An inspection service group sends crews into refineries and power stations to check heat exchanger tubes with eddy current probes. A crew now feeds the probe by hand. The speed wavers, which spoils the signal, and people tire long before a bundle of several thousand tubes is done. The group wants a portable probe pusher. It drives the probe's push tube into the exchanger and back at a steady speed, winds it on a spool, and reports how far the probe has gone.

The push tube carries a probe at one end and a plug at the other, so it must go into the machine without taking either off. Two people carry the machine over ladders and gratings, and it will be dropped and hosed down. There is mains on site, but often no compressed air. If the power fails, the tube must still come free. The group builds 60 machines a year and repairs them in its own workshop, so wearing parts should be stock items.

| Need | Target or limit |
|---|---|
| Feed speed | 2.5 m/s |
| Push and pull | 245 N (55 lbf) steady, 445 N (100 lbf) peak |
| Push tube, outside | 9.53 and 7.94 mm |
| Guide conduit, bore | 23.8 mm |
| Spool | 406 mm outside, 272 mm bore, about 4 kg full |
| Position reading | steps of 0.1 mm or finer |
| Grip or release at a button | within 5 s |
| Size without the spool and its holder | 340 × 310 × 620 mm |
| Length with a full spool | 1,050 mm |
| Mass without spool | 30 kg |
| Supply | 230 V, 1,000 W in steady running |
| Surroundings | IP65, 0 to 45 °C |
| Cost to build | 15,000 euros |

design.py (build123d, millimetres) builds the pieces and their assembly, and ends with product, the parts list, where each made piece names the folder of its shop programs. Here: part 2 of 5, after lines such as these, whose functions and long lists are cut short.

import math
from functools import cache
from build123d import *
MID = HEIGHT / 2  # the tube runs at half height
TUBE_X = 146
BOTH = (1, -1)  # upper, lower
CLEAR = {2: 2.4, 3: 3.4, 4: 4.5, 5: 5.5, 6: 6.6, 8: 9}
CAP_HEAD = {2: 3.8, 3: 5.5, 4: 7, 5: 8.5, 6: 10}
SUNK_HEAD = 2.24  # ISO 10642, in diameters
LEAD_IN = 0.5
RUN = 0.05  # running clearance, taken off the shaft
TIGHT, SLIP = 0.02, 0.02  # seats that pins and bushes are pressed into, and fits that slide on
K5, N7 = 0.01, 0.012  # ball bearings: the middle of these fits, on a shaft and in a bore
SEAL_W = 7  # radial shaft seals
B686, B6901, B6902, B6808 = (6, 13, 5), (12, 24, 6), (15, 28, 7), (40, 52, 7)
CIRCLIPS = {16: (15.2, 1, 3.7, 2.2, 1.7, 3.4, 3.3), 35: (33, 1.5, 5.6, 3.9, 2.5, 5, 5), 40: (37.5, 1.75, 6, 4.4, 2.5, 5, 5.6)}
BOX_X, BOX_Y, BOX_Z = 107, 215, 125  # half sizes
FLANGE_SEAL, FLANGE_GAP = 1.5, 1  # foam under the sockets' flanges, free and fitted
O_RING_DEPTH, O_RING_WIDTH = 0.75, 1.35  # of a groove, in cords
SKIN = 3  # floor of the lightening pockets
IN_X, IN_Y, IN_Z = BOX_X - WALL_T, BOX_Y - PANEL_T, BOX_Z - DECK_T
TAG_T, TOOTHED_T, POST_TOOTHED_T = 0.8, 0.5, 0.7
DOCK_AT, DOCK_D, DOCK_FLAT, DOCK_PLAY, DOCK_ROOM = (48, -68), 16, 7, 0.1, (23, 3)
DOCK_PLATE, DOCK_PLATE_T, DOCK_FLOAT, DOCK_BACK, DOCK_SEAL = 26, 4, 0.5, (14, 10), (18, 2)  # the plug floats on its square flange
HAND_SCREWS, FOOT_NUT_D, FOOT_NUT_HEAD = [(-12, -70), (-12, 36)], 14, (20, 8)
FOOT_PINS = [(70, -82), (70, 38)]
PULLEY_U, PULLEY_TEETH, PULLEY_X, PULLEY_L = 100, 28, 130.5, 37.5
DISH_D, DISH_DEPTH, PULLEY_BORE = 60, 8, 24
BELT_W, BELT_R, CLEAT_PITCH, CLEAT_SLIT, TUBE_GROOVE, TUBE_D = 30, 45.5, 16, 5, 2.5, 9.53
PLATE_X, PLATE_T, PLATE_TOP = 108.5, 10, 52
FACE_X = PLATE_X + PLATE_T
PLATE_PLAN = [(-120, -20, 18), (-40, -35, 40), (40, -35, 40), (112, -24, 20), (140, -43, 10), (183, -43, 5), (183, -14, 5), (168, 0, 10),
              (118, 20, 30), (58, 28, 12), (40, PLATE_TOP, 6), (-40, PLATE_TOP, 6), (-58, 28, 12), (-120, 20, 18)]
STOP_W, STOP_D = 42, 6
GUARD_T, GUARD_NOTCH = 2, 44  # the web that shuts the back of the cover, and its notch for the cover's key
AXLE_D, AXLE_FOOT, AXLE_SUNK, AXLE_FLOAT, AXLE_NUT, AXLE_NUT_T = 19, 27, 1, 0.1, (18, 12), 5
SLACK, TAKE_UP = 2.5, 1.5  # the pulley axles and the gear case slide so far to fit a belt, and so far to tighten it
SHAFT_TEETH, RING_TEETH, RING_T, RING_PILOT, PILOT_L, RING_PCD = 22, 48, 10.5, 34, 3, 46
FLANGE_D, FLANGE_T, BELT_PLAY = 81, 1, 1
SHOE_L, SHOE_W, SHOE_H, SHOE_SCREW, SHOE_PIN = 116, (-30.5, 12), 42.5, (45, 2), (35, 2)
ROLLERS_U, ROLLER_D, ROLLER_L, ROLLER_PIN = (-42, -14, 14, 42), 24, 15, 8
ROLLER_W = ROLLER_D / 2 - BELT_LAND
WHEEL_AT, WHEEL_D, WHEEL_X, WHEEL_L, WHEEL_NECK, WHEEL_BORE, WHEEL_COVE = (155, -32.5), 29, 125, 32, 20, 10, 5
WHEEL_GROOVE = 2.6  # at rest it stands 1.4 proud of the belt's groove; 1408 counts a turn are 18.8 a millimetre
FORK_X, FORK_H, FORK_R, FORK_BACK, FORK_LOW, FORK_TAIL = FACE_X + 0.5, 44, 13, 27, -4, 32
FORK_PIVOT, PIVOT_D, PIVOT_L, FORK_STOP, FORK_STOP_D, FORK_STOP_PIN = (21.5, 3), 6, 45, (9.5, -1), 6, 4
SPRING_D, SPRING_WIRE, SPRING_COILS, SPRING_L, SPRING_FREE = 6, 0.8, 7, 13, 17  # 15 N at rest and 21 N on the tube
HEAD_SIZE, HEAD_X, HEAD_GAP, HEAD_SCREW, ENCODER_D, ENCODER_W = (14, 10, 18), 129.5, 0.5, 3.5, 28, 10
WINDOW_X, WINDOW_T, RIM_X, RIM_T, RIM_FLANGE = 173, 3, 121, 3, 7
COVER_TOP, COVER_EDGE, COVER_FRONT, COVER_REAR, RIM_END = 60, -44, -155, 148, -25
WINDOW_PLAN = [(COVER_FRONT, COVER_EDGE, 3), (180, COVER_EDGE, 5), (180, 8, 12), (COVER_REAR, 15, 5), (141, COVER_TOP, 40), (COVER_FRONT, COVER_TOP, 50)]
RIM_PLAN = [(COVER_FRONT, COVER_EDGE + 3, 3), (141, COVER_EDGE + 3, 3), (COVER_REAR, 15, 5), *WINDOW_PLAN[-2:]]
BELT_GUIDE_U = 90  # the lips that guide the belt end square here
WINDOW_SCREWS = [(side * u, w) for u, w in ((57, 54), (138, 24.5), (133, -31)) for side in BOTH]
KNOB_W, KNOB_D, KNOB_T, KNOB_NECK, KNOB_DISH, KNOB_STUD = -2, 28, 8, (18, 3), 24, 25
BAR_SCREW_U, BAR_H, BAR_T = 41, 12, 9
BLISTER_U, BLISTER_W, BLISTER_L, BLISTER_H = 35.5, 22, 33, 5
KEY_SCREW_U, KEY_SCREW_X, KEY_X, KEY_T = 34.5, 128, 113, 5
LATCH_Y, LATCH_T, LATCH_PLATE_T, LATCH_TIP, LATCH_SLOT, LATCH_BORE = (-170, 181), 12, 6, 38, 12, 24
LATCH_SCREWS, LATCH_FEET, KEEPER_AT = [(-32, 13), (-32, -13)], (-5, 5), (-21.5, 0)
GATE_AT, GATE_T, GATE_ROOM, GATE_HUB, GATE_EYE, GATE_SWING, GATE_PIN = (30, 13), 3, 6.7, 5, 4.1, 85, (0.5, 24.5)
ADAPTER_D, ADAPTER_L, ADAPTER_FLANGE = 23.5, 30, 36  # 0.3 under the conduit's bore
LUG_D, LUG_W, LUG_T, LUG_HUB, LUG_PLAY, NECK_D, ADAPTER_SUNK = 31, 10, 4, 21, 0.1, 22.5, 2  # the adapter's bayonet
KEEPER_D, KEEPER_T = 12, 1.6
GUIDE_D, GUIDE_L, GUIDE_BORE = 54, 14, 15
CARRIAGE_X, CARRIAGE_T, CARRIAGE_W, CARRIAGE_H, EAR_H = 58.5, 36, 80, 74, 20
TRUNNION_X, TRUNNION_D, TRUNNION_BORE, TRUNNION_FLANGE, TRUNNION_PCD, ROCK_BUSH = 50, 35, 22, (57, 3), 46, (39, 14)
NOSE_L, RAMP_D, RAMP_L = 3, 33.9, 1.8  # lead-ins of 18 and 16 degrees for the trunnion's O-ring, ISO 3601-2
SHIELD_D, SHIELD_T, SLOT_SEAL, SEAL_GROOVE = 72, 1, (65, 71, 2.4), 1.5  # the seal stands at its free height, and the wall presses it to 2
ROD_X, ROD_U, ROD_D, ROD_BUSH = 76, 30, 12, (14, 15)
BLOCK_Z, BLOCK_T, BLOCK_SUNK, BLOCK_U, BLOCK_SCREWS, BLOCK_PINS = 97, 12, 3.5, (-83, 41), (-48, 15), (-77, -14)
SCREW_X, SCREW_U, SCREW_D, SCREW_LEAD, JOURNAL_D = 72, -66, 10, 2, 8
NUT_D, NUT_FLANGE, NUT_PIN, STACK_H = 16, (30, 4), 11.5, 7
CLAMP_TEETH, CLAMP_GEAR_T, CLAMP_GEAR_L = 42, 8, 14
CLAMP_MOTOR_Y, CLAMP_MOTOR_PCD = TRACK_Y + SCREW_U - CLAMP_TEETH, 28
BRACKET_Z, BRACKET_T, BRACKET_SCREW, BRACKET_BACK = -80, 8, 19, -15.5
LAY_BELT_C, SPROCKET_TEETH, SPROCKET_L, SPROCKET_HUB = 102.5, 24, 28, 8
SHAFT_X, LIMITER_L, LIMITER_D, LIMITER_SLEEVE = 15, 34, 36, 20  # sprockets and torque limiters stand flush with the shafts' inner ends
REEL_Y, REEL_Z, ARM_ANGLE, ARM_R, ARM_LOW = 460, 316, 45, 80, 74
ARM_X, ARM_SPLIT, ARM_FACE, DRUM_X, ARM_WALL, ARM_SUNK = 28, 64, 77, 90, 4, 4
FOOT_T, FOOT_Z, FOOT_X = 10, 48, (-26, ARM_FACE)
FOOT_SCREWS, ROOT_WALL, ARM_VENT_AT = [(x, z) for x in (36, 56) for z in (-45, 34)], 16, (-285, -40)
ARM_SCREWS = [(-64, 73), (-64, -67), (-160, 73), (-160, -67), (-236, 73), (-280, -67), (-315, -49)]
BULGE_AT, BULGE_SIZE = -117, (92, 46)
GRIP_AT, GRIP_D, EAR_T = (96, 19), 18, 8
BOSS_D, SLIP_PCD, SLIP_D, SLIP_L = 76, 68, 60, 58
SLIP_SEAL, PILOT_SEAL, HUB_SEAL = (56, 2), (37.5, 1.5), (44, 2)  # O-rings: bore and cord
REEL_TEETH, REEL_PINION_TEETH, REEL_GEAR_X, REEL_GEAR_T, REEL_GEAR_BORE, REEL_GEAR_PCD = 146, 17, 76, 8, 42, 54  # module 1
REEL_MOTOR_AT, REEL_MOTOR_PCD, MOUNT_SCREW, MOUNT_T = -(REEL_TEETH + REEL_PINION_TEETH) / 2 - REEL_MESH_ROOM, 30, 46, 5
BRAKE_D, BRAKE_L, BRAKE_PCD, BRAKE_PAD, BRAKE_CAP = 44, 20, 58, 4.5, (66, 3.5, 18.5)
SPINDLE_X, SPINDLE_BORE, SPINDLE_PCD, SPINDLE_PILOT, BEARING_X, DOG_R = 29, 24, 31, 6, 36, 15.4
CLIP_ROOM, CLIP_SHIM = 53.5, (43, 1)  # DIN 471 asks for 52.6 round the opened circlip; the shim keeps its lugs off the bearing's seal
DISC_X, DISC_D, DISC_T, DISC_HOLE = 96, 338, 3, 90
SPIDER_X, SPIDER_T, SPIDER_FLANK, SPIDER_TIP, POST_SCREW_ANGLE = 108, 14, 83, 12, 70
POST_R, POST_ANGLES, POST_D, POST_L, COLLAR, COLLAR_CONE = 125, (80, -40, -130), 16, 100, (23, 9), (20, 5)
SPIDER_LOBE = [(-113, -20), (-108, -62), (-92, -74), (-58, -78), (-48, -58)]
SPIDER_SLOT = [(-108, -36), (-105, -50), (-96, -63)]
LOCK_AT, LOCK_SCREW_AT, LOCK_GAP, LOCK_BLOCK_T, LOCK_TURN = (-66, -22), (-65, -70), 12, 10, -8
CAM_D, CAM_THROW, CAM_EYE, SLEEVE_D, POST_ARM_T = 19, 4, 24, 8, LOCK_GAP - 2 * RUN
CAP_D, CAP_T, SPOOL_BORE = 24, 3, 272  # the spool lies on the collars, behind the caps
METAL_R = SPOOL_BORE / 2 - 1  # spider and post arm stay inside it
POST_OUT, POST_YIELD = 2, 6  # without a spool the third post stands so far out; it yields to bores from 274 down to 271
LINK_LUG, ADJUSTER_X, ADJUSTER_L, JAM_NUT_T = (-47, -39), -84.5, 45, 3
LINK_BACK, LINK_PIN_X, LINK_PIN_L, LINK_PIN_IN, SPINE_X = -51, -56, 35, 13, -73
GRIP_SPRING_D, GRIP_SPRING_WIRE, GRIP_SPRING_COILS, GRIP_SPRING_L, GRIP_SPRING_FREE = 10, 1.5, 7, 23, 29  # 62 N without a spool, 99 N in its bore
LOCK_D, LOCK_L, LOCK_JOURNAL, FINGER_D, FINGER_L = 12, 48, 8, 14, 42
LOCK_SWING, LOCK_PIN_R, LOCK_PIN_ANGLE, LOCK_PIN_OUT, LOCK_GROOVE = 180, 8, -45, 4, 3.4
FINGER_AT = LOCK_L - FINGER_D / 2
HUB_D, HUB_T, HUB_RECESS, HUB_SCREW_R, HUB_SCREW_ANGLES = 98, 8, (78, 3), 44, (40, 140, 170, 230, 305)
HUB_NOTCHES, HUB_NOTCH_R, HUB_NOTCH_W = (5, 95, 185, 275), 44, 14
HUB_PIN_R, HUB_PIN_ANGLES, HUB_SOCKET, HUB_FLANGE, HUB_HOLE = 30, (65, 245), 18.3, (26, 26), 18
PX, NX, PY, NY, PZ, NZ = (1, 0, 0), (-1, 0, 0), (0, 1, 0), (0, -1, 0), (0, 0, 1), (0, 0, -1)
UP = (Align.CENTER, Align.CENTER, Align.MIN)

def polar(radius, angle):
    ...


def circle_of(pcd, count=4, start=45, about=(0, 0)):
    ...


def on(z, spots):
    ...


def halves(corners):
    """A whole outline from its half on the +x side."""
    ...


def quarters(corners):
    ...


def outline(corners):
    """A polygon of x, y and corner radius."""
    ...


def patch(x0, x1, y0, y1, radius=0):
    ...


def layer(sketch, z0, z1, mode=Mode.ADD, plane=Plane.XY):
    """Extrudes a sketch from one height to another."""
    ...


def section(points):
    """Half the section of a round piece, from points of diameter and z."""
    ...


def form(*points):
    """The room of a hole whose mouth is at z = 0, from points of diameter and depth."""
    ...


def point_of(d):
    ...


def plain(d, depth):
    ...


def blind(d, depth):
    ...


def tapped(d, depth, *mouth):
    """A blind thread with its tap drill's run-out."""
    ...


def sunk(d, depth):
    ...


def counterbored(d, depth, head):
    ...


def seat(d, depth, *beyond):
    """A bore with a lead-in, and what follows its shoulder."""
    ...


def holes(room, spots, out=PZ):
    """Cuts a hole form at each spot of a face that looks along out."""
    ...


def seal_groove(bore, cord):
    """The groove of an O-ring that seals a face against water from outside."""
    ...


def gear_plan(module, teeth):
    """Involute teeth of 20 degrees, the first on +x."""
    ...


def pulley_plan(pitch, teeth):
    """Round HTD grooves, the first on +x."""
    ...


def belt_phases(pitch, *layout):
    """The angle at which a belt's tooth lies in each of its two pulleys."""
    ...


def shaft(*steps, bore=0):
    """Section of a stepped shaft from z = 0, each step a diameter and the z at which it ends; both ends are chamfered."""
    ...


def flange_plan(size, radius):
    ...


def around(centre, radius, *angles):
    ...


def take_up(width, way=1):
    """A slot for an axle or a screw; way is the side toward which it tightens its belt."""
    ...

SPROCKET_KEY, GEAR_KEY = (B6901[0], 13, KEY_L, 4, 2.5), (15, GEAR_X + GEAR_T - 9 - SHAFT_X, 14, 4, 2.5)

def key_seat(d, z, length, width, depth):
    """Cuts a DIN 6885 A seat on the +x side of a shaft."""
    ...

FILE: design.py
# ---------------------------------------------------------------- clamp
def make_carriage():
    w, h, ear = CARRIAGE_W / 2, CARRIAGE_H / 2, SCREW_U - 16
    plan = [(w, -h, 3), (w, h, 3), (-w, h, 3), (-w, EAR_H / 2, 6.5), (ear, EAR_H / 2, 3), (ear, -EAR_H / 2, 3), (-w, -EAR_H / 2, 6.5), (-w, -h, 3)]
    bore, outside, floor = SLOT_SEAL[0] - 0.4, SLOT_SEAL[1] + 0.4, CARRIAGE_T - SEAL_GROOVE
    with BuildPart() as carriage:
        layer(outline(plan), 0, CARRIAGE_T)
        for y0, y1 in ((24, h + 10), (-h - 10, -24)):
            layer(patch(-20, 20, y0, y1, 6.5), 0, CARRIAGE_T - 5, Mode.SUBTRACT)
        holes(seat(ROCK_BUSH[0] - TIGHT, CARRIAGE_T), [(0, 0, CARRIAGE_T)])
        revolve(section([(bore, floor), (outside, floor), (outside, CARRIAGE_T), (bore, CARRIAGE_T)]), Axis.Z, mode=Mode.SUBTRACT)
        holes(plain(ROD_BUSH[0], CARRIAGE_H), [(side * ROD_U, h, ROD_X - CARRIAGE_X) for side in BOTH], PY)
        holes(plain(NUT_D, EAR_H), [(SCREW_U, EAR_H / 2, SCREW_X - CARRIAGE_X)], PY)
        holes(plain(3 - TIGHT, EAR_H), [(SCREW_U + NUT_PIN, EAR_H / 2, SCREW_X - CARRIAGE_X)], PY)
    return carriage.part


def make_rod_block():
    """x is X, y is Y from the trunnions."""
    with BuildPart() as block:
        layer(patch(CARRIAGE_X, IN_X, *BLOCK_U, 2), -BLOCK_T / 2, BLOCK_T / 2)
        holes(plain(ROD_D, BLOCK_T), [(ROD_X, side * ROD_U, BLOCK_T / 2) for side in BOTH])
        holes(plain(JOURNAL_D + 4 - TIGHT, BLOCK_T), [(SCREW_X, SCREW_U, BLOCK_T / 2)])
        holes(plain(5, ROD_X - CARRIAGE_X), [(CARRIAGE_X, side * ROD_U, 0) for side in BOTH], NX)
        holes(counterbored(5, IN_X - CARRIAGE_X, BLOCK_SUNK), [(CARRIAGE_X, u, 0) for u in BLOCK_SCREWS], NX)
        holes(blind(6 - TIGHT, 7), [(IN_X, u, 0) for u in BLOCK_PINS], PX)
    return block.part


def make_motor_bracket():
    """z = 0 is its underside, the motor's axis is at the origin."""
    wall, back = IN_X - SCREW_X, BRACKET_BACK
    with BuildPart() as bracket:
        layer(patch(back, wall, -BRACKET_SCREW - 5, BRACKET_SCREW + 5, 2), 0, BRACKET_T)
        holes(seat(22.1, 3, (12, 3), (12, BRACKET_T)), [(0, 0, BRACKET_T)])
        holes(sunk(3, BRACKET_T), on(0, circle_of(CLAMP_MOTOR_PCD)), NZ)
        holes(plain(CLEAR[4], wall - back), [(back, side * BRACKET_SCREW, BRACKET_T / 2) for side in BOTH], NX)
    return bracket.part


def make_clamp_gear():
    with BuildPart() as gear:
        layer(gear_plan(1, CLAMP_TEETH), 0, CLAMP_GEAR_T)
        Cylinder(9, CLAMP_GEAR_L, align=UP)
        holes(seat(JOURNAL_D, CLAMP_GEAR_L), [(0, 0, CLAMP_GEAR_L)])
        holes(plain(4, 7), [(9, 0, CLAMP_GEAR_L - 3)], PX)
    return gear.part


TRUNNION_L = FACE_X - TRUNNION_X
CLIP_Z, CLIP_W = CARRIAGE_X - TRUNNION_X - 0.1, 1.6  # outer end and width of the circlip's groove


def make_trunnion():
    """The greased O-ring rides up one ramp at the end, and a second behind the circlip's groove, whose inner flank ends inside the ring's bore."""
    d, (flange, thick), outer, groove = TRUNNION_D - RUN, TRUNNION_FLANGE, SEAL_W + 1 + B6902[2], CIRCLIPS[TRUNNION_D][0]
    with BuildPart() as trunnion:
        revolve(section([(TRUNNION_BORE, 0), (groove, 0), (d, NOSE_L), (d, CLIP_Z - CLIP_W), (groove, CLIP_Z - CLIP_W), (groove, CLIP_Z), (RAMP_D, CLIP_Z), (d, CLIP_Z + RAMP_L),
                         (d, TRUNNION_L - thick), (flange, TRUNNION_L - thick), (flange, TRUNNION_L - LEAD_IN), (flange - 2 * LEAD_IN, TRUNNION_L), (TRUNNION_BORE, TRUNNION_L)]), Axis.Z)
        holes(seat(B6901[1] - N7, B6901[2]), [(0, 0, 0)], NZ)
        holes(seat(B6902[1] - N7, outer), [(0, 0, TRUNNION_L)])
        holes(sunk(4, thick), on(TRUNNION_L, circle_of(TRUNNION_PCD)))
    return trunnion.part


def make_slot_shield():
    with BuildPart() as shield:
        Cylinder(SHIELD_D / 2, SHIELD_T, align=UP)
        holes(plain(TRUNNION_D + 0.2, SHIELD_T), [(0, 0, SHIELD_T)])
    return shield.part


HEAD_BEARING_X = FACE_X - SEAL_W - 1 - B6902[2]
TRACK_STEPS = ((B6901[0] - SLIP, TRUNNION_X), (B6901[0] + K5, TRUNNION_X + B6901[2]), (B6902[0] - 0.5, HEAD_BEARING_X), (B6902[0] + K5, HEAD_BEARING_X + B6902[2]), (17, FACE_X + 1))


def make_track_shaft():
    """Its head is the small pulley of the track's first belt."""
    with BuildPart() as track_shaft:
        revolve(shaft(*[(d, x - SHAFT_X) for d, x in TRACK_STEPS]), Axis.Z)
        layer(pulley_plan(5, SHAFT_TEETH), FACE_X + 0.5 - SHAFT_X, PULLEY_X - 0.5 - SHAFT_X)
        key_seat(*SPROCKET_KEY)
    return track_shaft.part


# ---------------------------------------------------------------- tracks
def pair(spot):
    return [(side * spot[0], spot[1]) for side in BOTH]


def at_wheel(spot):
    return WHEEL_AT[0] + spot[0], WHEEL_AT[1] + spot[1]


STOP_ARM = Vector(FORK_STOP) - Vector(FORK_PIVOT)
FORK_SWING = 4 * math.degrees(math.asin((FORK_STOP_D - FORK_STOP_PIN) / 4 / STOP_ARM.length))  # from one side of the stop's hole to the other
FORK_PIN_AT = at_wheel(tuple(Vector(FORK_PIVOT) + STOP_ARM.rotate(Axis.Z, -FORK_SWING / 2)))
SPRING_X, SPRING_END = FACE_X - SPRING_D / 2 - 0.2, B686[0] / 2 + SPRING_L


@cache
def make_upper_track_plate():
    """The front axle's slot tightens the first belt, then the rear one's the track belt: each is drawn out with a spring balance and clamped."""
    flange, thick = TRUNNION_FLANGE
    (length, width), half = AXLE_NUT, SPRING_D / 2 + 0.5
    with BuildSketch() as spring_slot:  # the wheel's axle and its spring lie in it, under the fork
        add(patch(-half, half, -half - 0.1, SPRING_END, 1.7))
        add(patch(-half - 1.6, half + 1.6, SPRING_END - 3.6, SPRING_END, 1.7))
    with BuildSketch() as guard:  # follows the cover's rim, 2.5 behind it, so that no finger reaches the belts from the wall's side
        add(outline(RIM_PLAN))
        add(patch(-GUARD_NOTCH, GUARD_NOTCH, PLATE_TOP, 2 * COVER_TOP, 3.2), mode=Mode.SUBTRACT)
        add(outline(PLATE_PLAN))
        offset(amount=3.1)
        offset(amount=-3.1)
    with BuildPart() as plate:
        layer(outline(PLATE_PLAN), 0, PLATE_T - GUARD_T)
        layer(guard.sketch, PLATE_T - GUARD_T, PLATE_T)
        for pocket in (patch(-80, -55, -17, 19, 6.5), patch(55, 80, -19, 19, 6.5), outline([(120, 10, 4.5), (120, -20, 4.5), (144, -36, 4.5), (146, 0, 4.5)])):
            layer(pocket, 0, PLATE_T - SKIN, Mode.SUBTRACT)
        holes(seat(flange + 0.5, thick, (TRUNNION_D, thick), (TRUNNION_D, PLATE_T)), [(0, 0, PLATE_T)])
        holes(plain(4, PLATE_T), on(PLATE_T, circle_of(TRUNNION_PCD)))
        holes(plain(5, PLATE_T), on(PLATE_T, [at_wheel(FORK_PIVOT)]))
        for side in BOTH:
            axle = Pos(side * PULLEY_U, 0)
            layer(axle * take_up(AXLE_FOOT, side), PLATE_T - AXLE_SUNK, PLATE_T, Mode.SUBTRACT)
            layer(axle * take_up(CLEAR[6], side), 0, PLATE_T, Mode.SUBTRACT)
            layer(axle * patch(-side * (length / 2 + SLACK), side * (length / 2 + TAKE_UP), -width / 2 - 0.2, width / 2 + 0.2, 3.2), 0, AXLE_NUT_T, Mode.SUBTRACT)
        layer(Pos(WHEEL_AT) * spring_slot.sketch, PLATE_T - SPRING_D - 0.5, PLATE_T, Mode.SUBTRACT)
        holes(plain(6, PLATE_T), on(PLATE_T, pair(SHOE_SCREW)))
        holes(plain(5 - TIGHT, PLATE_T), on(PLATE_T, pair(SHOE_PIN)))
        holes(blind(STOP_D - TIGHT, 7), [(0, STOP_W, 0)], NZ)
        holes(plain(FORK_STOP_PIN - TIGHT, PLATE_T), on(PLATE_T, [FORK_PIN_AT]))
    return plate.part


def make_lower_track_plate():
    with BuildPart() as plate:
        add(make_upper_track_plate())
        mirror(about=Plane.XZ, mode=Mode.REPLACE)
    return plate.part


BEARING_Z = (0, PULLEY_L - DISH_DEPTH - 3 - B6902[2])  # of a pulley's two bearings
AXLE_END = PULLEY_X + BEARING_Z[1] + B6902[2] + AXLE_FLOAT


def make_pulley():
    """28 teeth HTD 8M; z = 0 is the back of the teeth."""
    d, floor = B6902[1] - N7, PULLEY_L - DISH_DEPTH
    with BuildPart() as pulley:
        layer(pulley_plan(8, PULLEY_TEETH), 0, PULLEY_L)
        revolve(section([(0, -PILOT_L), (RING_PILOT - RUN, -PILOT_L), (RING_PILOT - RUN, 0), (0, 0)]), Axis.Z)
        holes(seat(d, B6902[2] + PILOT_L, (PULLEY_BORE, B6902[2] + PILOT_L), (PULLEY_BORE, PULLEY_L)), [(0, 0, -PILOT_L)], NZ)
        holes(form((DISH_D, 0), (d, PULLEY_L - floor), (d, PULLEY_L - BEARING_Z[1])), [(0, 0, PULLEY_L)])
        holes(tapped(4, 8), on(0, circle_of(RING_PCD)), NZ)
    return pulley.part


def make_belt_flange():
    """Keeps the track belt from running off toward the wall."""
    with BuildPart() as flange:
        Cylinder(FLANGE_D / 2, FLANGE_T, align=UP)
        holes(plain(RING_PILOT + 0.3, FLANGE_T), [(0, 0, FLANGE_T)])
        holes(plain(CLEAR[4], FLANGE_T), on(FLANGE_T, circle_of(RING_PCD)))
    return flange.part


def make_drive_ring():
    """48 teeth of 5 mm pitch, screwed to the back of the front pulley; its rim and the belt flange guide the first belt."""
    with BuildPart() as ring:
        Cylinder(FLANGE_D / 2, FLANGE_T, align=UP)
        layer(pulley_plan(5, RING_TEETH), FLANGE_T, RING_T)
        holes(seat(RING_PILOT, RING_T), [(0, 0, RING_T)])
        holes(sunk(4, RING_T), on(0, circle_of(RING_PCD, start=45 + RING_TURN)), NZ)
    return ring.part


TRACK_BELT = (8, PULLEY_TEETH, PULLEY_TEETH, 2 * PULLEY_U)
FIRST_BELT = (5, RING_TEETH, SHAFT_TEETH, PULLEY_U)
LAY_BELT = (5, SPROCKET_TEETH, SPROCKET_TEETH, LAY_BELT_C)
RING_TURN = (belt_phases(*TRACK_BELT)[0] - belt_phases(*FIRST_BELT)[0]) % (360 / RING_TEETH)


def make_pulley_axle():
    start = FACE_X - AXLE_SUNK
    with BuildPart() as axle:
        revolve(shaft((AXLE_FOOT - RUN, PULLEY_X - PILOT_L - 1 - start), (AXLE_D, PULLEY_X - start), (B6902[0] - SLIP, AXLE_END - start), bore=CLEAR[6]), Axis.Z)
    return axle.part


def make_axle_nut():
    """Slides in the back of the track plate."""
    length, width = AXLE_NUT
    with BuildPart() as nut:
        layer(patch(-length / 2, length / 2, -width / 2, width / 2, 3.5), 0, AXLE_NUT_T)
        holes(plain(6, AXLE_NUT_T), [(0, 0, AXLE_NUT_T)])
    return nut.part


ROLLER_SLOT, ROLLER_ROOM = [TUBE_X - FACE_X + side * (ROLLER_L / 2 + RUN) for side in (-1, 1)], ROLLER_W + ROLLER_D / 2 + 0.8
FORK_GAP, FORK_ROOM = (WHEEL_X - FORK_X - 1, WHEEL_X - FORK_X + WHEEL_L + 1), WHEEL_D / 2 + 1.5
HEAD_AT = (FORK_ROOM, ENCODER_D / 2 + HEAD_GAP + HEAD_SIZE[0] / 2, FORK_X + FORK_H - HEAD_X)  # on the lower fork, which lies the other way up
AXLE_SCREW_Z = FORK_H - FORK_GAP[0] / 2


def make_shoe():
    """Carries the rollers that back the belt's inner span; z = 0 is the track plate's face."""
    under = TUBE_X - BELT_W / 2 - FACE_X
    with BuildPart() as shoe:
        layer(patch(-SHOE_L / 2, SHOE_L / 2, *SHOE_W, 6), under, SHOE_H)
        for side in BOTH:
            layer(patch(side * 30, side * 53, -7, 10, 4), 0, under)
        layer(patch(-SHOE_L, SHOE_L, SHOE_W[0] - 1, ROLLER_ROOM), *ROLLER_SLOT, Mode.SUBTRACT)
        holes(plain(ROLLER_PIN - TIGHT, SHOE_H - under), [(u, ROLLER_W, SHOE_H) for u in ROLLERS_U])
        holes(counterbored(6, SHOE_H, 6.5), on(SHOE_H, pair(SHOE_SCREW)))
        holes(blind(5 + SLIP, 7), on(0, pair(SHOE_PIN)), NZ)
        holes(tapped(6, 15), [(0, KNOB_W, SHOE_H)])
        holes(plain(12, SHOE_H - under), on(SHOE_H, pair((21, 2.5))))
    return shoe.part


def make_measuring_wheel():
    bore, outside, width = B686
    with BuildSketch(Plane.XZ) as groove:
        with Locations((WHEEL_D / 2 - WHEEL_GROOVE + WHEEL_COVE, TUBE_X - WHEEL_X)):
            Circle(WHEEL_COVE)
    with BuildPart() as wheel:
        revolve(shaft((WHEEL_NECK, 2 * (TUBE_X - WHEEL_X) - WHEEL_L), (WHEEL_D, WHEEL_L), bore=WHEEL_BORE), Axis.Z)
        revolve(groove.sketch, Axis.Z, mode=Mode.SUBTRACT)
        holes(seat(outside - N7, width), [(0, 0, 0)], NZ)
        holes(seat(outside - N7, width), [(0, 0, WHEEL_L)])
    return wheel.part


def make_wheel_fork():
    """Swings on a shoulder screw; a spring on its axle lays the wheel on the tube, and a pin in the wide hole stops it both ways."""
    with BuildSketch() as plan:
        Circle(FORK_R)
        add(outline([(0, 0), polar(FORK_R, -55), (FORK_ROOM + 1, FORK_LOW, 8.5), (FORK_BACK, FORK_LOW, 3), (FORK_BACK, FORK_TAIL, 4), (FORK_ROOM, FORK_TAIL), (FORK_ROOM, FORK_R, 8.5), (0, FORK_R)]))
    with BuildPart() as fork:
        layer(plan.sketch, 0, FORK_H)
        layer(patch(-FORK_BACK, FORK_ROOM, -FORK_TAIL, FORK_TAIL), *FORK_GAP, Mode.SUBTRACT)
        holes(plain(B686[0], FORK_H), [(0, 0, FORK_H)])
        holes(plain(PIVOT_D, FORK_H), on(FORK_H, [FORK_PIVOT]))
        holes(plain(FORK_STOP_D, FORK_H), on(FORK_H, [FORK_STOP]))
        holes(plain(3, FORK_R), [(-FORK_R, 0, AXLE_SCREW_Z)], NX)
        holes(plain(3, FORK_BACK - FORK_ROOM), [(FORK_ROOM, HEAD_AT[1] + side * HEAD_SCREW, HEAD_AT[2]) for side in BOTH], NX)
    return fork.part


def make_wheel_spring():
    return make_ring(SPRING_D - 2 * SPRING_WIRE, SPRING_D, SPRING_L)


# ---------------------------------------------------------------- track covers
BAR_SCREWS = pair((BAR_SCREW_U, KNOB_W))


def blister_plan(inset=0):
    r, top = BLISTER_W / 2 - inset, BLISTER_L - BLISTER_W / 2
    with BuildSketch() as plan:
        add(patch(-r, r, -inset, top))
        with Locations((0, top)):
            Circle(r)
    return plan.sketch


def make_window():
    with BuildPart() as window:
        layer(outline(WINDOW_PLAN), 0, WINDOW_T)
        for side in BOTH:
            layer(Pos(side * BLISTER_U, COVER_EDGE) * blister_plan(3), 0, WINDOW_T, Mode.SUBTRACT)
        holes(plain(CLEAR[4], WINDOW_T), on(WINDOW_T, WINDOW_SCREWS + BAR_SCREWS))
        holes(plain(CLEAR[6], WINDOW_T), [(0, KNOB_W, WINDOW_T)])
    return window.part


def make_blister():
    with BuildPart() as blister:
        layer(blister_plan(), 0, BLISTER_H)
        chamfer(blister.faces().sort_by(Axis.Z)[-1].edges().sort_by(Axis.Y)[1:], 1)
        layer(blister_plan(3), 0, BLISTER_H - 2.5, Mode.SUBTRACT)
    return blister.part


@cache
def make_upper_rim():
    depth = WINDOW_X - RIM_X
    with BuildSketch() as inside:
        add(outline(RIM_PLAN))
        offset(amount=-RIM_T)
        add(patch(COVER_FRONT - 5, 0, COVER_EDGE, RIM_END))
        add(patch(-5, COVER_REAR + 5, COVER_EDGE, 14))
    with BuildSketch() as opening:
        SlotCenterToCenter(2 * PULLEY_U, 78)
        add(outline(halves([(124, COVER_EDGE, 0), (124, -20, 0), (PULLEY_U, 39, 0), (75, 47, 20)])))
    with BuildSketch() as guide:  # keeps the belt from running off outward
        SlotCenterToCenter(2 * PULLEY_U, 2 * BELT_R - 1)
        add(outline(RIM_PLAN), mode=Mode.INTERSECT)
        add(patch(-BELT_GUIDE_U, BELT_GUIDE_U, COVER_EDGE, COVER_TOP), mode=Mode.SUBTRACT)
    with BuildPart() as rim:
        layer(outline(RIM_PLAN), 0, depth)
        layer(inside.sketch, 0, depth - RIM_FLANGE, Mode.SUBTRACT)
        layer(guide.sketch, TUBE_X + BELT_W / 2 + BELT_PLAY - RIM_X, depth)
        layer(opening.sketch, 0, depth, Mode.SUBTRACT)
        holes(plain(5, RIM_FLANGE), on(depth, WINDOW_SCREWS))
        holes(plain(CLEAR[4], RIM_T), [(side * KEY_SCREW_U, COVER_TOP, KEY_SCREW_X - RIM_X) for side in BOTH], PY)
    return rim.part


def make_lower_rim():
    with BuildPart() as rim:
        add(make_upper_rim())
        mirror(about=Plane.XZ, mode=Mode.REPLACE)
    return rim.part


def make_cover_bar():
    """Takes the knob's pressure off the window, and bears on the shoe."""
    with BuildSketch() as bar:
        SlotCenterToCenter(2 * BAR_SCREW_U, 12)
        Circle(13)
        fillet(bar.vertices().filter_by(lambda v: abs(v.X) < 20 and abs(v.Y) > 1), 5.5)
    with BuildPart() as part:
        Cylinder(13, BAR_H, align=UP)
        layer(bar.sketch, BAR_H - BAR_T, BAR_H)
        holes(plain(CLEAR[6], BAR_H), [(0, 0, BAR_H)])
        holes(plain(4, BAR_T), on(BAR_H, pair((BAR_SCREW_U, 0))))
    return part.part


def make_cover_key():
    """Lies on the track plate and keeps the cover from turning."""
    with BuildPart() as key:
        layer(patch(-KEY_SCREW_U - 6, KEY_SCREW_U + 6, KEY_X - KEY_SCREW_X, 6, 3), 0, KEY_T)
        holes(plain(4, KEY_T), on(KEY_T, pair((KEY_SCREW_U, 0))))
    return key.part


def knob_plan():
    with BuildSketch() as lobes:
        RegularPolygon(KNOB_D / 2 + 0.5, 7, rotation=90)
        fillet(lobes.vertices(), 4)
    return lobes.sketch


def make_cover_knob():
    """z = 0 is the face that bears on the window."""
    neck, rise = KNOB_NECK
    top = rise + KNOB_T
    with BuildPart() as knob:
        layer(knob_plan(), rise, top)
        revolve(section([(0, -KNOB_STUD), (4.6, -KNOB_STUD), (6, 0.7 - KNOB_STUD), (6, 0), (neck, 0), (neck, rise), (0, rise)]), Axis.Z)
        holes(form((KNOB_DISH, 0), (0, point_of(KNOB_DISH))), [(0, 0, top)])
        holes(blind(8, 5), on(top, circle_of(14, 3, 20)))
    return knob.part


# ---------------------------------------------------------------- latches
def latch_plan():
    wall, post, tip = BOX_X - TUBE_X, GATE_AT[0] + GATE_HUB, GATE_AT[1] + GATE_HUB
    with BuildSketch() as plan:
        with BuildLine():
            for side in BOTH:
                ThreePointArc((wall, side * 20), (-8, side * 25), (post, side * tip))
            Polyline((post, tip), (LATCH_TIP, tip), (LATCH_TIP, -tip), (post, -tip))
            Line((wall, 20), (wall, -20))
        make_face()
        Circle(LATCH_BORE / 2, mode=Mode.SUBTRACT)
        add(patch(0, LATCH_TIP, -LATCH_SLOT / 2, LATCH_SLOT / 2), mode=Mode.SUBTRACT)
    return plan.sketch


GATE_PIVOTS = [(GATE_AT[0], side * GATE_AT[1]) for side in BOTH]


def make_latch_body():
    with BuildPart() as body:
        layer(latch_plan(), 0, LATCH_T)
        layer(patch(4, GATE_AT[0] + GATE_HUB, -30, 30), LATCH_T - GATE_ROOM, LATCH_T, Mode.SUBTRACT)
        holes(plain(LUG_D + 1, LUG_T + 3 * LUG_PLAY), [(0, 0, LATCH_T)])  # the adapter's lugs turn in it
        holes(plain(4, LATCH_T), on(LATCH_T, GATE_PIVOTS + LATCH_SCREWS + [KEEPER_AT]))
        holes(tapped(5, 9), [(BOX_X - TUBE_X, y, LATCH_T / 2) for y in LATCH_FEET], NX)
    return body.part

def make_latch_plate():
    with BuildPart() as plate:
        layer(latch_plan(), 0, LATCH_PLATE_T)
        holes(plain(ADAPTER_FLANGE + 0.2, ADAPTER_SUNK), [(0, 0, LATCH_PLATE_T)])
        layer(patch(-LUG_D / 2 - 1, 0, -LATCH_SLOT / 2, LATCH_SLOT / 2, 3.2), 0, LATCH_PLATE_T, Mode.SUBTRACT)  # one lug passes here, the other by the slot
        holes(plain(KEEPER_D + 0.2, ADAPTER_SUNK), on(LATCH_PLATE_T, [KEEPER_AT]))
        holes(sunk(4, LATCH_PLATE_T), on(LATCH_PLATE_T, GATE_PIVOTS))
        holes(plain(CLEAR[4], LATCH_PLATE_T), on(LATCH_PLATE_T, LATCH_SCREWS + [KEEPER_AT]))
    return plate.part


def gate(back):
    """The blade shuts the slot and bears on the latch's tips; swung open, the neck meets the nearer tip."""
    neck = 45 + GATE_SWING
    with BuildSketch() as plan:
        add(outline([(0, -21, 1.5), (GATE_HUB, -21, 1), (GATE_HUB, 0), (0, 0), (*polar(10, neck), 1.5), (4, 13, 2), (2.5, 19, 6), (6, 30, 3.5), (-4, 28, 3),
                     *back, (-8, -2, 3), (0, -6, 2)]))
        Circle(GATE_HUB - RUN)
    with BuildPart() as part:
        layer(plan.sketch, 0, GATE_T)
        holes(plain(GATE_EYE, GATE_T), [(0, 0, GATE_T)])
        holes(plain(3 - TIGHT, GATE_T), on(GATE_T, [GATE_PIN]))
    return part.part


def make_gate():
    return gate([(-9, 16, 6), (-19, 10, 2)])


def make_thumb_gate():
    return gate([(-12, 19, 6), (-28, 17, 14), (-41, 26, 2), (-44, 21, 2), (-32, 13.5, 6), (-20, 12, 2)])


def lug_plan():
    with BuildSketch() as plan:
        Circle(LUG_D / 2)
        Rectangle(LUG_W, 2 * LUG_D, mode=Mode.INTERSECT)
        Circle(LUG_HUB / 2)
        fillet(plan.vertices().filter_by(lambda v: abs(v.X) < LUG_W and abs(v.Y) < LUG_HUB / 2), 3.2)
    return plan.sketch


NECK_Z = -LATCH_PLATE_T - LUG_PLAY


def make_conduit_adapter():
    """A quarter turn sets its two lugs behind the latch plate, and the keeper washer drops into its flange's notch.

    z = 0 is the latch plate's face; the slot lets the push tube in from the side.
    """
    with BuildPart() as adapter:
        revolve(section([(GUIDE_BORE, NECK_Z), (NECK_D, NECK_Z), (NECK_D, -ADAPTER_SUNK), (ADAPTER_FLANGE, -ADAPTER_SUNK), (ADAPTER_FLANGE, 0), (ADAPTER_D, 0), (ADAPTER_D, 10.5),
                         (21, 10.5), (21, 14.5), (ADAPTER_D, 14.5), (ADAPTER_D, ADAPTER_L - LEAD_IN), (ADAPTER_D - 2 * LEAD_IN, ADAPTER_L), (GUIDE_BORE, ADAPTER_L)]), Axis.Z)
        layer(lug_plan(), NECK_Z - LUG_T, NECK_Z)
        holes(plain(GUIDE_BORE, LUG_T), [(0, 0, NECK_Z)])
        layer(patch(0, ADAPTER_FLANGE, -LATCH_SLOT / 2 + 0.5, LATCH_SLOT / 2 - 0.5), NECK_Z - LUG_T, ADAPTER_L, Mode.SUBTRACT)
        holes(plain(KEEPER_D + 0.1, ADAPTER_SUNK), on(0, [KEEPER_AT]))
    return adapter.part


def make_entry_guide():
    spigot = LATCH_BORE - 0.1
    with BuildPart() as guide:
        revolve(section([(GUIDE_BORE, -5.5), (spigot - 1, -5.5), (spigot, -5), (spigot, 0), (GUIDE_D, 0), (GUIDE_D, GUIDE_L - 3), (GUIDE_D - 6, GUIDE_L), (30, GUIDE_L),
                         (GUIDE_BORE, 2)]), Axis.Z)
        layer(patch(0, GUIDE_D, -LATCH_SLOT / 2, LATCH_SLOT / 2), -LATCH_PLATE_T, GUIDE_L, Mode.SUBTRACT)
        holes(plain(CLEAR[4], GUIDE_L), on(GUIDE_L, [KEEPER_AT]))
    return guide.part


# ---------------------------------------------------------------- reel arm
def along_arm(y, z):
    """A place given by Y and Z, in the arm's own x and y."""
    spot = Vector(y - REEL_Y, z - REEL_Z).rotate(Axis.Z, -ARM_ANGLE)
    return spot.X, spot.Y


ROOT_Y = BOX_Y + FOOT_T
ROOT_TOP = REEL_Z + (ROOT_Y - REEL_Y) * math.tan(math.radians(ARM_ANGLE)) + ARM_R / math.cos(math.radians(ARM_ANGLE))
ROOT_OUT = (*polar(-1, -ARM_ANGLE), 0)
MOUNT_SCREWS = [(REEL_MOTOR_AT, side * MOUNT_SCREW) for side in BOTH]
BRAKE_SCREWS = circle_of(BRAKE_PCD, about=(REEL_MOTOR_AT, 0))


def arm_plan(inset=0, root=0):
    r, low = ARM_R - inset, along_arm(ROOT_Y + root, FOOT_Z + inset)
    top = along_arm(ROOT_Y + root, ROOT_TOP + root - inset * math.sqrt(2))
    flank = ARM_LOW - inset
    with BuildSketch() as plan:
        add(outline([(0, r), top, low, (low[0] + flank + low[1], -flank, 30), (0, -flank)]))
        Circle(r)
        fillet(plan.vertices().sort_by_distance((-math.sqrt(r**2 - flank**2), -flank, 0))[0], 30 + inset)
    return plan.sketch


def arm_room(*islands):
    with BuildSketch() as room:
        add(arm_plan(ARM_WALL, ROOT_WALL))
        with Locations(*ARM_SCREWS):
            Circle(5.5, mode=Mode.SUBTRACT)
        for spot, radius in islands:
            with Locations(spot):
                Circle(radius, mode=Mode.SUBTRACT)
        offset(amount=-6.5)
        offset(amount=6.5)
    return room.sketch


def ear_plan():
    """Rises from the drum to the grip."""
    with BuildSketch() as ear:
        Circle(ARM_R)
        add(outline([polar(ARM_R - 10, -14), (GRIP_AT[0] + 18, GRIP_AT[1] + 3, 9), polar(ARM_R - 10, 42)]))
        fillet(ear.vertices().filter_by(lambda v: abs(math.hypot(v.X, v.Y) - ARM_R) < 0.01 and abs(v.Y) > 0.01), 20)
    return ear.sketch


def make_arm_case():
    depth, islands = ARM_SPLIT - ARM_X, [((0, 0), BOSS_D / 2), *[(spot, 7) for spot in MOUNT_SCREWS]]
    with BuildPart() as case:
        layer(arm_plan(), 0, depth)
        layer(ear_plan(), 0, EAR_T)
        layer(arm_room(*islands), BRAKE_PAD, depth, Mode.SUBTRACT)
        layer(arm_room(*islands, ((REEL_MOTOR_AT, 0), BRAKE_CAP[0] / 2 + 1)), SKIN, BRAKE_PAD, Mode.SUBTRACT)
        holes(plain(BRAKE_D + 2, BRAKE_PAD), [(REEL_MOTOR_AT, 0, 0)], NZ)
        holes(plain(3, BRAKE_PAD), on(0, BRAKE_SCREWS), NZ)
        holes(seat(B6808[1] - N7, B6808[2], (47, B6808[2]), (47, depth)), [(0, 0, depth)])
        holes(plain(CLIP_ROOM, BEARING_X - LEAD_IN - ARM_X), [(0, 0, 0)], NZ)
        holes(seat(B6808[1] - N7, B6808[2] + LEAD_IN), [(0, 0, BEARING_X - LEAD_IN - ARM_X)], NZ)
        layer(seal_groove(*SLIP_SEAL), 0, O_RING_DEPTH * SLIP_SEAL[1], Mode.SUBTRACT)
        holes(plain(12.2, SKIN), on(0, [ARM_VENT_AT]), NZ)
        holes(tapped(5, 12.5), on(depth, MOUNT_SCREWS))
        holes(seat(CAP_HEAD[4] + 1, ARM_SUNK, (CLEAR[4], ARM_SUNK), (CLEAR[4], depth)), on(0, ARM_SCREWS), NZ)
        holes(tapped(4, 10), on(0, circle_of(SLIP_PCD)), NZ)
        holes(sunk(5, EAR_T), on(0, [GRIP_AT]), NZ)
        holes(tapped(5, 11.5), [(*along_arm(ROOT_Y, MID + z), x - ARM_X) for x, z in FOOT_SCREWS], ROOT_OUT)
        holes(plain(DOCK_D, ROOT_WALL + 0.1), [(*along_arm(ROOT_Y, MID + DOCK_AT[1]), DOCK_AT[0] - ARM_X)], ROOT_OUT)
    return case.part


def make_brake_cap():
    """Covers the reel motor's brake, bedded in liquid gasket; z = 0 is the arm's back."""
    (flange, thick, length), bore = BRAKE_CAP, BRAKE_D + 2
    with BuildPart() as cap:
        revolve(section([(bore, 0), (flange, 0), (flange, thick), (bore + 4, thick), (bore + 4, length - 1), (bore + 2, length), (0, length), (0, length - 2.5), (bore, length - 2.5)]), Axis.Z)
        holes(plain(CLEAR[3], thick), on(thick, circle_of(BRAKE_PCD)))
    return cap.part


def drum_plan(inset=0):
    with BuildSketch() as plan:
        Circle(ARM_R - inset)
        with Locations((BULGE_AT, 0)):
            SlotOverall(BULGE_SIZE[0] - 2 * inset, BULGE_SIZE[1] - 2 * inset, rotation=90)
        add(patch(BULGE_AT, 0, inset - 24, 24 - inset))
        offset(amount=6.5)
        offset(amount=-6.5)
    return plan.sketch


def make_arm_cover():
    """With the drum over the gear wheel; z = 0 is the joint face."""
    face, drum = ARM_FACE - ARM_SPLIT, DRUM_X - ARM_SPLIT
    with BuildPart() as cover:
        layer(arm_plan(), 0, face)
        layer(drum_plan(), face, drum)
        layer(ear_plan(), drum - EAR_T, drum)
        Cylinder(31, drum + 4, align=UP)
        layer(arm_room(), 0, face - SKIN, Mode.SUBTRACT)
        layer(drum_plan(ARM_WALL), 0, drum - 4, Mode.SUBTRACT)
        holes(seat(B6808[1] - N7, SEAL_W, (43, SEAL_W), (43, 8)), [(0, 0, drum + 4)])
        holes(tapped(4, 9), on(0, ARM_SCREWS), NZ)
        holes(sunk(5, EAR_T), on(drum, [GRIP_AT]))
    return cover.part


def make_grip():
    length = DRUM_X - ARM_X - 2 * EAR_T
    with BuildPart() as grip:
        revolve(shaft((GRIP_D, length)), Axis.Z)
        holes(tapped(5, 10), [(0, 0, 0)], NZ)
        holes(tapped(5, 10), [(0, 0, length)])
    return grip.part


def make_reel_foot():
    """x is X, y is up, z = 0 is the arm's side."""
    with BuildPart() as foot:
        layer(patch(*FOOT_X, FOOT_Z - MID, ROOT_TOP - MID, 4), 0, FOOT_T)
        layer(patch(FOOT_X[0] - 10, ARM_X - 2, HAND_SCREWS[0][1] + 20, HAND_SCREWS[1][1] - 20, 10), 0, FOOT_T, Mode.SUBTRACT)
        holes(sunk(5, FOOT_T), on(FOOT_T, FOOT_SCREWS))
        holes(plain(CLEAR[8], FOOT_T), on(FOOT_T, HAND_SCREWS))
        holes(seat(6.1, FOOT_T), on(FOOT_T, FOOT_PINS))
        holes(plain(*DOCK_ROOM), on(FOOT_T, [DOCK_AT]))
        holes(plain(DOCK_D, FOOT_T), on(FOOT_T, [DOCK_AT]))
        layer(Pos(DOCK_AT) * flange_plan([DOCK_PLATE + 2 * DOCK_FLOAT] * 2, 4 + DOCK_FLOAT), 0, DOCK_PLATE_T, Mode.SUBTRACT)
    return foot.part


def make_motor_mount():
    with BuildPart() as mount:
        layer(outline(quarters([(20, 16, 10), (6, MOUNT_SCREW + 8, 6)])), 0, MOUNT_T)
        holes(seat(16, MOUNT_T), [(0, 0, 0)], NZ)
        holes(sunk(4, MOUNT_T), on(MOUNT_T, circle_of(REEL_MOTOR_PCD)))
        holes(sunk(5, MOUNT_T), [(0, side * MOUNT_SCREW, MOUNT_T) for side in BOTH])
    return mount.part


def make_reel_pinion():
    with BuildPart() as pinion:
        layer(gear_plan(1, REEL_PINION_TEETH), 0, REEL_GEAR_T + 1)
        revolve(section([(0, -6), (14, -6), (14, 0), (0, 0)]), Axis.Z)
        holes(seat(6, REEL_GEAR_T + 7), [(0, 0, -6)], NZ)
        holes(plain(3, 5.5), [(7, 0, -3)], PX)
    return pinion.part


def reel_wheel(plan):
    with BuildPart() as gear:
        layer(plan, 0, REEL_GEAR_T)
        holes(seat(REEL_GEAR_BORE, REEL_GEAR_T), [(0, 0, 0)], NZ)
        holes(sunk(4, REEL_GEAR_T), on(REEL_GEAR_T, circle_of(REEL_GEAR_PCD)))
    return gear.part


def make_reel_gear():
    return reel_wheel(gear_plan(1, REEL_TEETH))


SPINDLE_L = SPIDER_X + SPINDLE_PILOT - SPINDLE_X
CLIP_X, PILOT_SEAL_X = BEARING_X - CLIP_SHIM[1], SPIDER_X + SPINDLE_PILOT / 2


def make_spindle():
    """Hollow, for the probe's leads; an O-ring seals its end in the spider."""
    d, (groove, thick, *_), half = B6808[0], CIRCLIPS[B6808[0]], 1
    steps = ((d + K5, CLIP_X - thick - 0.1), (groove, CLIP_X), (d + K5, ARM_SPLIT), (43, REEL_GEAR_X - 6), (64, REEL_GEAR_X), (REEL_GEAR_BORE - RUN, REEL_GEAR_X + REEL_GEAR_T),
             (d - RUN, PILOT_SEAL_X - half), (PILOT_SEAL[0] + 0.1, PILOT_SEAL_X + half), (d - RUN, SPINDLE_X + SPINDLE_L))
    with BuildPart() as spindle:
        revolve(shaft(*[(size, x - SPINDLE_X) for size, x in steps], bore=SPINDLE_BORE), Axis.Z)
        holes(plain(4, 6), on(REEL_GEAR_X - SPINDLE_X, circle_of(REEL_GEAR_PCD)))
        holes(tapped(4, 10), on(SPINDLE_L, circle_of(SPINDLE_PCD)))
        holes(blind(3, 6), [(DOG_R, 0, 0)], NZ)  # drives the slip ring
    return spindle.part


# ---------------------------------------------------------------- reel
POSTS = [(x, y - out) for (x, y), out in zip(around((0, 0), POST_R, *POST_ANGLES), (0, 0, POST_OUT))]
HUB_SCREWS = [polar(HUB_SCREW_R, angle) for angle in HUB_SCREW_ANGLES]
HUB_PINS = [polar(HUB_PIN_R, angle) for angle in HUB_PIN_ANGLES]
SOCKET_TURN = -10
SOCKET_EYES, SOCKET_SCREWS = (circle_of(HUB_SOCKET * math.sqrt(2), start=45 + angle) for angle in (0, SOCKET_TURN))


def make_spider():
    def tip(k, turn):
        return Vector(POSTS[k]) + Vector(polar(SPIDER_TIP, POST_ANGLES[k] + turn))

    first, second = POST_ANGLES[:2]
    with BuildSketch() as plan:
        with BuildLine():
            for k in (0, 1):
                ThreePointArc(tip(k, -SPIDER_FLANK), tip(k, 0), tip(k, SPIDER_FLANK))
            for k, side, end in ((0, -1, tip(1, SPIDER_FLANK)), (0, 1, SPIDER_LOBE[0]), (1, -1, SPIDER_LOBE[-1])):
                TangentArc(tip(k, side * SPIDER_FLANK), end, tangent=polar(1, POST_ANGLES[k] + side * (SPIDER_FLANK + 90)))
            ThreePointArc(*SPIDER_LOBE[:3])
            Polyline(*SPIDER_LOBE[2:])
        make_face()
        fillet(plan.vertices().sort_by_distance((*SPIDER_LOBE[-1], 0))[0], 8)
        Circle(METAL_R, mode=Mode.INTERSECT)
        for angle in (first, second):
            add(outline([(53, -23, 4.5), (106, -5.5, 4.5), (106, 5.5, 4.5), (53, 23, 4.5)]), rotation=angle, mode=Mode.SUBTRACT)
        SlotArc(Edge.make_three_point_arc(*SPIDER_SLOT), CLEAR[5], mode=Mode.SUBTRACT)
    play = math.degrees((LOCK_GROOVE - 3) / 2 / LOCK_PIN_R)
    with BuildSketch() as groove:  # its ends stop the lock's pin: open, and 8 degrees past dead centre
        SlotArc(Edge.make_three_point_arc(*around(LOCK_AT, LOCK_PIN_R, *[LOCK_TURN + LOCK_PIN_ANGLE + a for a in (play, LOCK_SWING / 2, LOCK_SWING - play)])), LOCK_GROOVE)
    with BuildPart() as spider:
        layer(plan.sketch, 0, SPIDER_T)
        layer(groove.sketch, SPIDER_T - LOCK_PIN_OUT - 0.5, SPIDER_T, Mode.SUBTRACT)
        holes(seat(B6808[0], SPINDLE_PILOT, (20, SPINDLE_PILOT), (20, SPIDER_T)), [(0, 0, 0)], NZ)
        holes(sunk(4, SPIDER_T), on(SPIDER_T, circle_of(SPINDLE_PCD, start=45 + ARM_ANGLE)))
        holes(seat(POST_D, SPIDER_T), on(SPIDER_T, POSTS[:2]))
        holes(plain(4, SPIDER_T), on(SPIDER_T, HUB_SCREWS))
        holes(plain(LOCK_JOURNAL, SPIDER_T), on(SPIDER_T, [LOCK_AT]))
        holes(plain(5, SPIDER_T), on(SPIDER_T, [LOCK_SCREW_AT]))
        for post, angle in zip(POSTS, (first + POST_SCREW_ANGLE, second + POST_SCREW_ANGLE)):
            holes(plain(4, SPIDER_TIP), on(SPIDER_T / 2, around(post, SPIDER_TIP, angle)), (*polar(1, angle), 0))
    return spider.part


CAM_AT = tuple(Vector(LOCK_AT) + Vector(polar(CAM_THROW, LOCK_TURN - 90)))[:2]
SPINE_TOP, JAM_SEAT = LINK_LUG[0] - POST_YIELD, LINK_LUG[0] - GRIP_SPRING_L - JAM_NUT_T


def make_cam_link():
    """Rides on the lock's cam; its lug pushes the post arm through the grip spring, and draws it back by the adjusting bolt's head."""
    low, high = LINK_LUG
    with BuildSketch() as plan:
        with Locations(CAM_AT):
            Circle(CAM_EYE / 2)
        add(outline([(ADJUSTER_X - 6, low, 2), (LINK_BACK, low, 2), (LINK_BACK, high + 4, 6), (CAM_AT[0] + CAM_EYE / 2 - 1, CAM_AT[1]), (SPINE_X, CAM_AT[1]), (SPINE_X, high),
                     (ADJUSTER_X - 6, high, 2)]))
        offset(amount=1.7)
        offset(amount=-1.7)
    with BuildPart() as link:
        layer(plan.sketch, 0, POST_ARM_T)
        holes(seat(CAM_D, POST_ARM_T), on(POST_ARM_T, [CAM_AT]))
        holes(plain(CLEAR[6], high - low), [(ADJUSTER_X, low, POST_ARM_T / 2)], NY)
        holes(blind(6 - TIGHT, LINK_PIN_IN + 1), [(LINK_PIN_X, low, POST_ARM_T / 2)], NY)
    return link.part


def make_post_arm():
    """Slides on the link's pin and along a sleeve, and carries the third post 8 out into the spool's bore."""
    (x, y), (sleeve_x, sleeve_y), tip, shoulder = POSTS[2], LOCK_SCREW_AT, SPIDER_TIP, -88
    with BuildSketch() as plan:
        add(outline([(x - tip, y - tip, 8), (x + tip, y - tip, 8), (x + tip, shoulder, 3.2), (LINK_BACK, shoulder, 8), (LINK_BACK, SPINE_TOP, 2), (SPINE_X, SPINE_TOP, 2),
                     (SPINE_X, JAM_SEAT, 3.2), (x - tip, JAM_SEAT, 2)]))
        with Locations((0, -POST_OUT)):
            Circle(METAL_R, mode=Mode.INTERSECT)
        with Locations((sleeve_x, sleeve_y - CAM_THROW + POST_OUT / 2)):
            SlotCenterToCenter(2 * CAM_THROW + POST_OUT + 1, SLEEVE_D + 0.1, rotation=90, mode=Mode.SUBTRACT)
    with BuildPart() as arm:
        layer(plan.sketch, 0, POST_ARM_T)
        holes(seat(POST_D, POST_ARM_T), on(POST_ARM_T, POSTS[2:]))
        holes(tapped(6, 13), [(ADJUSTER_X, JAM_SEAT, POST_ARM_T / 2)], PY)
        holes(blind(6 + RUN, LINK_PIN_L - LINK_PIN_IN + 2), [(LINK_PIN_X, SPINE_TOP, POST_ARM_T / 2)], PY)
        holes(plain(4, tip), [(x + tip, y, POST_ARM_T / 2)], PX)
    return arm.part


def make_grip_spring():
    """Keeps the spool gripped whatever its bore's tolerance: 99 N on the third post drive it with 11 N m."""
    return make_ring(GRIP_SPRING_D - 2 * GRIP_SPRING_WIRE, GRIP_SPRING_D, GRIP_SPRING_L)


def make_lock_block():
    with BuildPart() as block:
        layer(patch(LOCK_AT[0] - 10, LOCK_AT[0] + 10, LOCK_SCREW_AT[1] - 9, LOCK_AT[1] + 9, 5), 0, LOCK_BLOCK_T)
        holes(seat(LOCK_JOURNAL, LOCK_BLOCK_T), on(LOCK_BLOCK_T, [LOCK_AT]))
        holes(plain(CLEAR[5], LOCK_BLOCK_T), on(LOCK_BLOCK_T, [LOCK_SCREW_AT]))
    return block.part


LOCK_GRIP = SPIDER_T + LOCK_GAP + LOCK_BLOCK_T + 0.7  # with the wave washer
FINGER_SEAT, CAM_SEAT, CAM_SEAT_L = LOCK_D / 2 - 2, LOCK_JOURNAL / 2 - 0.5, 8
LOCK_PIN_AT = around((0, CAM_THROW), LOCK_PIN_R, LOCK_PIN_ANGLE)  # in the cam


def make_lock_cam():
    """Locks itself within 30 degrees of its dead centre; the origin is the middle of its rim."""
    with BuildPart() as cam:
        revolve(shaft((CAM_D - RUN, LOCK_GAP)), Axis.Z)
        holes(plain(LOCK_JOURNAL, LOCK_GAP), [(0, CAM_THROW, LOCK_GAP)])
        holes(plain(3 - TIGHT, LOCK_GAP), on(LOCK_GAP, LOCK_PIN_AT))
        holes(plain(4, CAM_D / 2 + CAM_THROW), [(0, -CAM_D / 2, LOCK_GAP / 2)], NY)
    return cam.part


def make_lock_shaft():
    """The finger is its handle: half a turn frees the spool; z = 0 is the spider's back."""
    z, cam = LOCK_GRIP + FINGER_AT, SPIDER_T + LOCK_GAP / 2
    with BuildPart() as lock:
        revolve(shaft((LOCK_JOURNAL - RUN, LOCK_GRIP), (LOCK_D, LOCK_GRIP + LOCK_L)), Axis.Z)
        layer(patch(-LOCK_D, LOCK_D, -LOCK_D, -FINGER_SEAT), z - FINGER_D / 2, z + FINGER_D / 2, Mode.SUBTRACT)
        layer(patch(-LOCK_D, LOCK_D, -LOCK_D, -CAM_SEAT), cam - CAM_SEAT_L / 2, cam + CAM_SEAT_L / 2, Mode.SUBTRACT)
        holes(tapped(4, 10), [(0, 0, 0)], NZ)
        holes(sunk(4, LOCK_D), [(0, LOCK_D / 2, z)], PY)
    return lock.part


def make_lock_finger():
    with BuildPart() as finger:
        revolve(shaft((FINGER_D - 0.1, FINGER_L)), Axis.Z)
        holes(tapped(4, 10), [(0, 0, 0)], NZ)
    return finger.part


def make_spool_post():
    with BuildPart() as post:
        revolve(shaft((POST_D - 0.02, POST_L)), Axis.Z)
        holes(tapped(6, 13), [(0, 0, 0)], NZ)
        holes(tapped(6, 13), [(0, 0, POST_L)])
    return post.part


def make_disc():
    with BuildPart() as disc:
        Cylinder(DISC_D / 2, DISC_T, align=UP)
        holes(plain(DISC_HOLE, DISC_T), [(0, 0, DISC_T)])
        holes(plain(CLEAR[6], DISC_T), on(DISC_T, POSTS[:2]))
        holes(plain(CLEAR[5], DISC_T), on(DISC_T, SPIDER_SLOT[:1]))
        with BuildSketch(), Locations((POSTS[2][0], POSTS[2][1] + CAM_THROW)):  # the third post's inner cap moves in it
            SlotCenterToCenter(2 * CAM_THROW - 2, CAP_D + 7, rotation=90)
        extrude(amount=DISC_T, mode=Mode.SUBTRACT)
    return disc.part


def make_hub_cap():
    d, depth = HUB_RECESS
    with BuildPart() as cap:
        Cylinder(HUB_D / 2, HUB_T, align=UP)
        holes(seat(d, depth, (HUB_HOLE, depth), (HUB_HOLE, HUB_T)), [(0, 0, HUB_T)])
        for angle in HUB_NOTCHES:
            layer(Rot(0, 0, angle) * patch(HUB_PIN_R, HUB_NOTCH_R, -HUB_NOTCH_W / 2, HUB_NOTCH_W / 2, 3.2), HUB_T - depth, HUB_T, Mode.SUBTRACT)
        layer(seal_groove(*HUB_SEAL), 0, O_RING_DEPTH * HUB_SEAL[1], Mode.SUBTRACT)
        holes(plain(CLEAR[4], HUB_T), on(HUB_T, HUB_SCREWS))
        holes(sunk(4, HUB_T), on(0, HUB_PINS), NZ)
        holes(plain(3, HUB_T), on(HUB_T, SOCKET_SCREWS))
    return cap.part


def make_socket_gasket():
    with BuildPart() as gasket:
        layer(flange_plan(HUB_FLANGE, 3), 0, FLANGE_SEAL)
        holes(plain(HUB_HOLE, FLANGE_SEAL), [(0, 0, FLANGE_SEAL)])
        holes(plain(CLEAR[3], FLANGE_SEAL), on(FLANGE_SEAL, SOCKET_EYES))
    return gasket.part


def make_hub_pin():
    """A finger grip, to draw the hub cap with its socket."""
    with BuildPart() as pin:
        revolve(shaft((9, 28)), Axis.Z)
        holes(tapped(4, 9), [(0, 0, 0)], NZ)
        holes(blind(3, 3), [(0, 0, 28)])
    return pin.part


# ---------------------------------------------------------------- standard parts
def turned(*points):
    with BuildPart() as part:
        revolve(section(points), Axis.Z)
    return part.part


def make_ring(bore, outside, length):
    """Washers, bushes, spacers and, without a bore, dowels."""
    return turned((bore, 0), (outside, 0), (outside, length), (bore, length))


def hexagon(flats):
    with BuildSketch() as plan:
        RegularPolygon(flats / 2, 6, major_radius=False)
    return plan.sketch


def screw(d, length, head, key, top):
    with BuildPart() as part:
        revolve(section([(0, -length), (0.8 * d, -length), (d, 0.1 * d - length), *head, (0, top)]), Axis.Z)
        layer(hexagon(key), top - 0.4 * d, top, Mode.SUBTRACT)
    return part.part


KEYS = {2: 1.5, 3: 2, 4: 2.5, 5: 3, 6: 4}


def make_cap_screw(d, length):
    return screw(d, length, [(d, 0), (CAP_HEAD[d], 0), (CAP_HEAD[d], 0.9 * d), (CAP_HEAD[d] - 0.2 * d, d)], 0.8 * d, d)


def make_button_screw(d, length):
    head = {3: 5.7, 4: 7.6, 5: 9.5, 6: 10.5}[d]
    return screw(d, length, [(d, 0), (head, 0), (head, 0.08 * d), (0.82 * head, 0.33 * d), (0.45 * head, 0.55 * d)], KEYS[d], 0.55 * d)


def make_sunk_screw(d, length):
    return screw(d, length, [(d, (d - SUNK_HEAD * d) / 2), (SUNK_HEAD * d, 0)], KEYS[d], 0)


def make_shoulder_screw():
    """z = 0 is its shoulder."""
    return screw(5, 9.5, [(5, 0), (PIVOT_D - SLIP, 0), (PIVOT_D - SLIP, PIVOT_L), (10, PIVOT_L), (10, PIVOT_L + 4), (9, PIVOT_L + 4.5)], KEYS[5], PIVOT_L + 4.5)


def make_set_screw(d, length):
    return screw(d, length, [(d, 0)], d / 2, 0)


def make_hex_bolt(d, length, flats, height):
    with BuildPart() as bolt:
        revolve(section([(0, -length), (0.8 * d, -length), (d, 0.1 * d - length), (d, 0), (0, 0)]), Axis.Z)
        layer(hexagon(flats), 0, height)
    return bolt.part


def make_nut(d, flats, height):
    with BuildPart() as nut:
        layer(hexagon(flats), 0, height)
        holes(plain(d, height), [(0, 0, height)])
    return nut.part


def make_insert():
    return turned((4, -6), (5, -6), (5, 0), (4, 0))


def make_earth_tag():
    with BuildPart() as tag:
        Cylinder(4.5, TAG_T, align=UP)
        layer(patch(-2.5, 2.5, -16, 0), 0, TAG_T)
        holes(plain(4.3, TAG_T), [(0, 0, TAG_T)])
    return tag.part
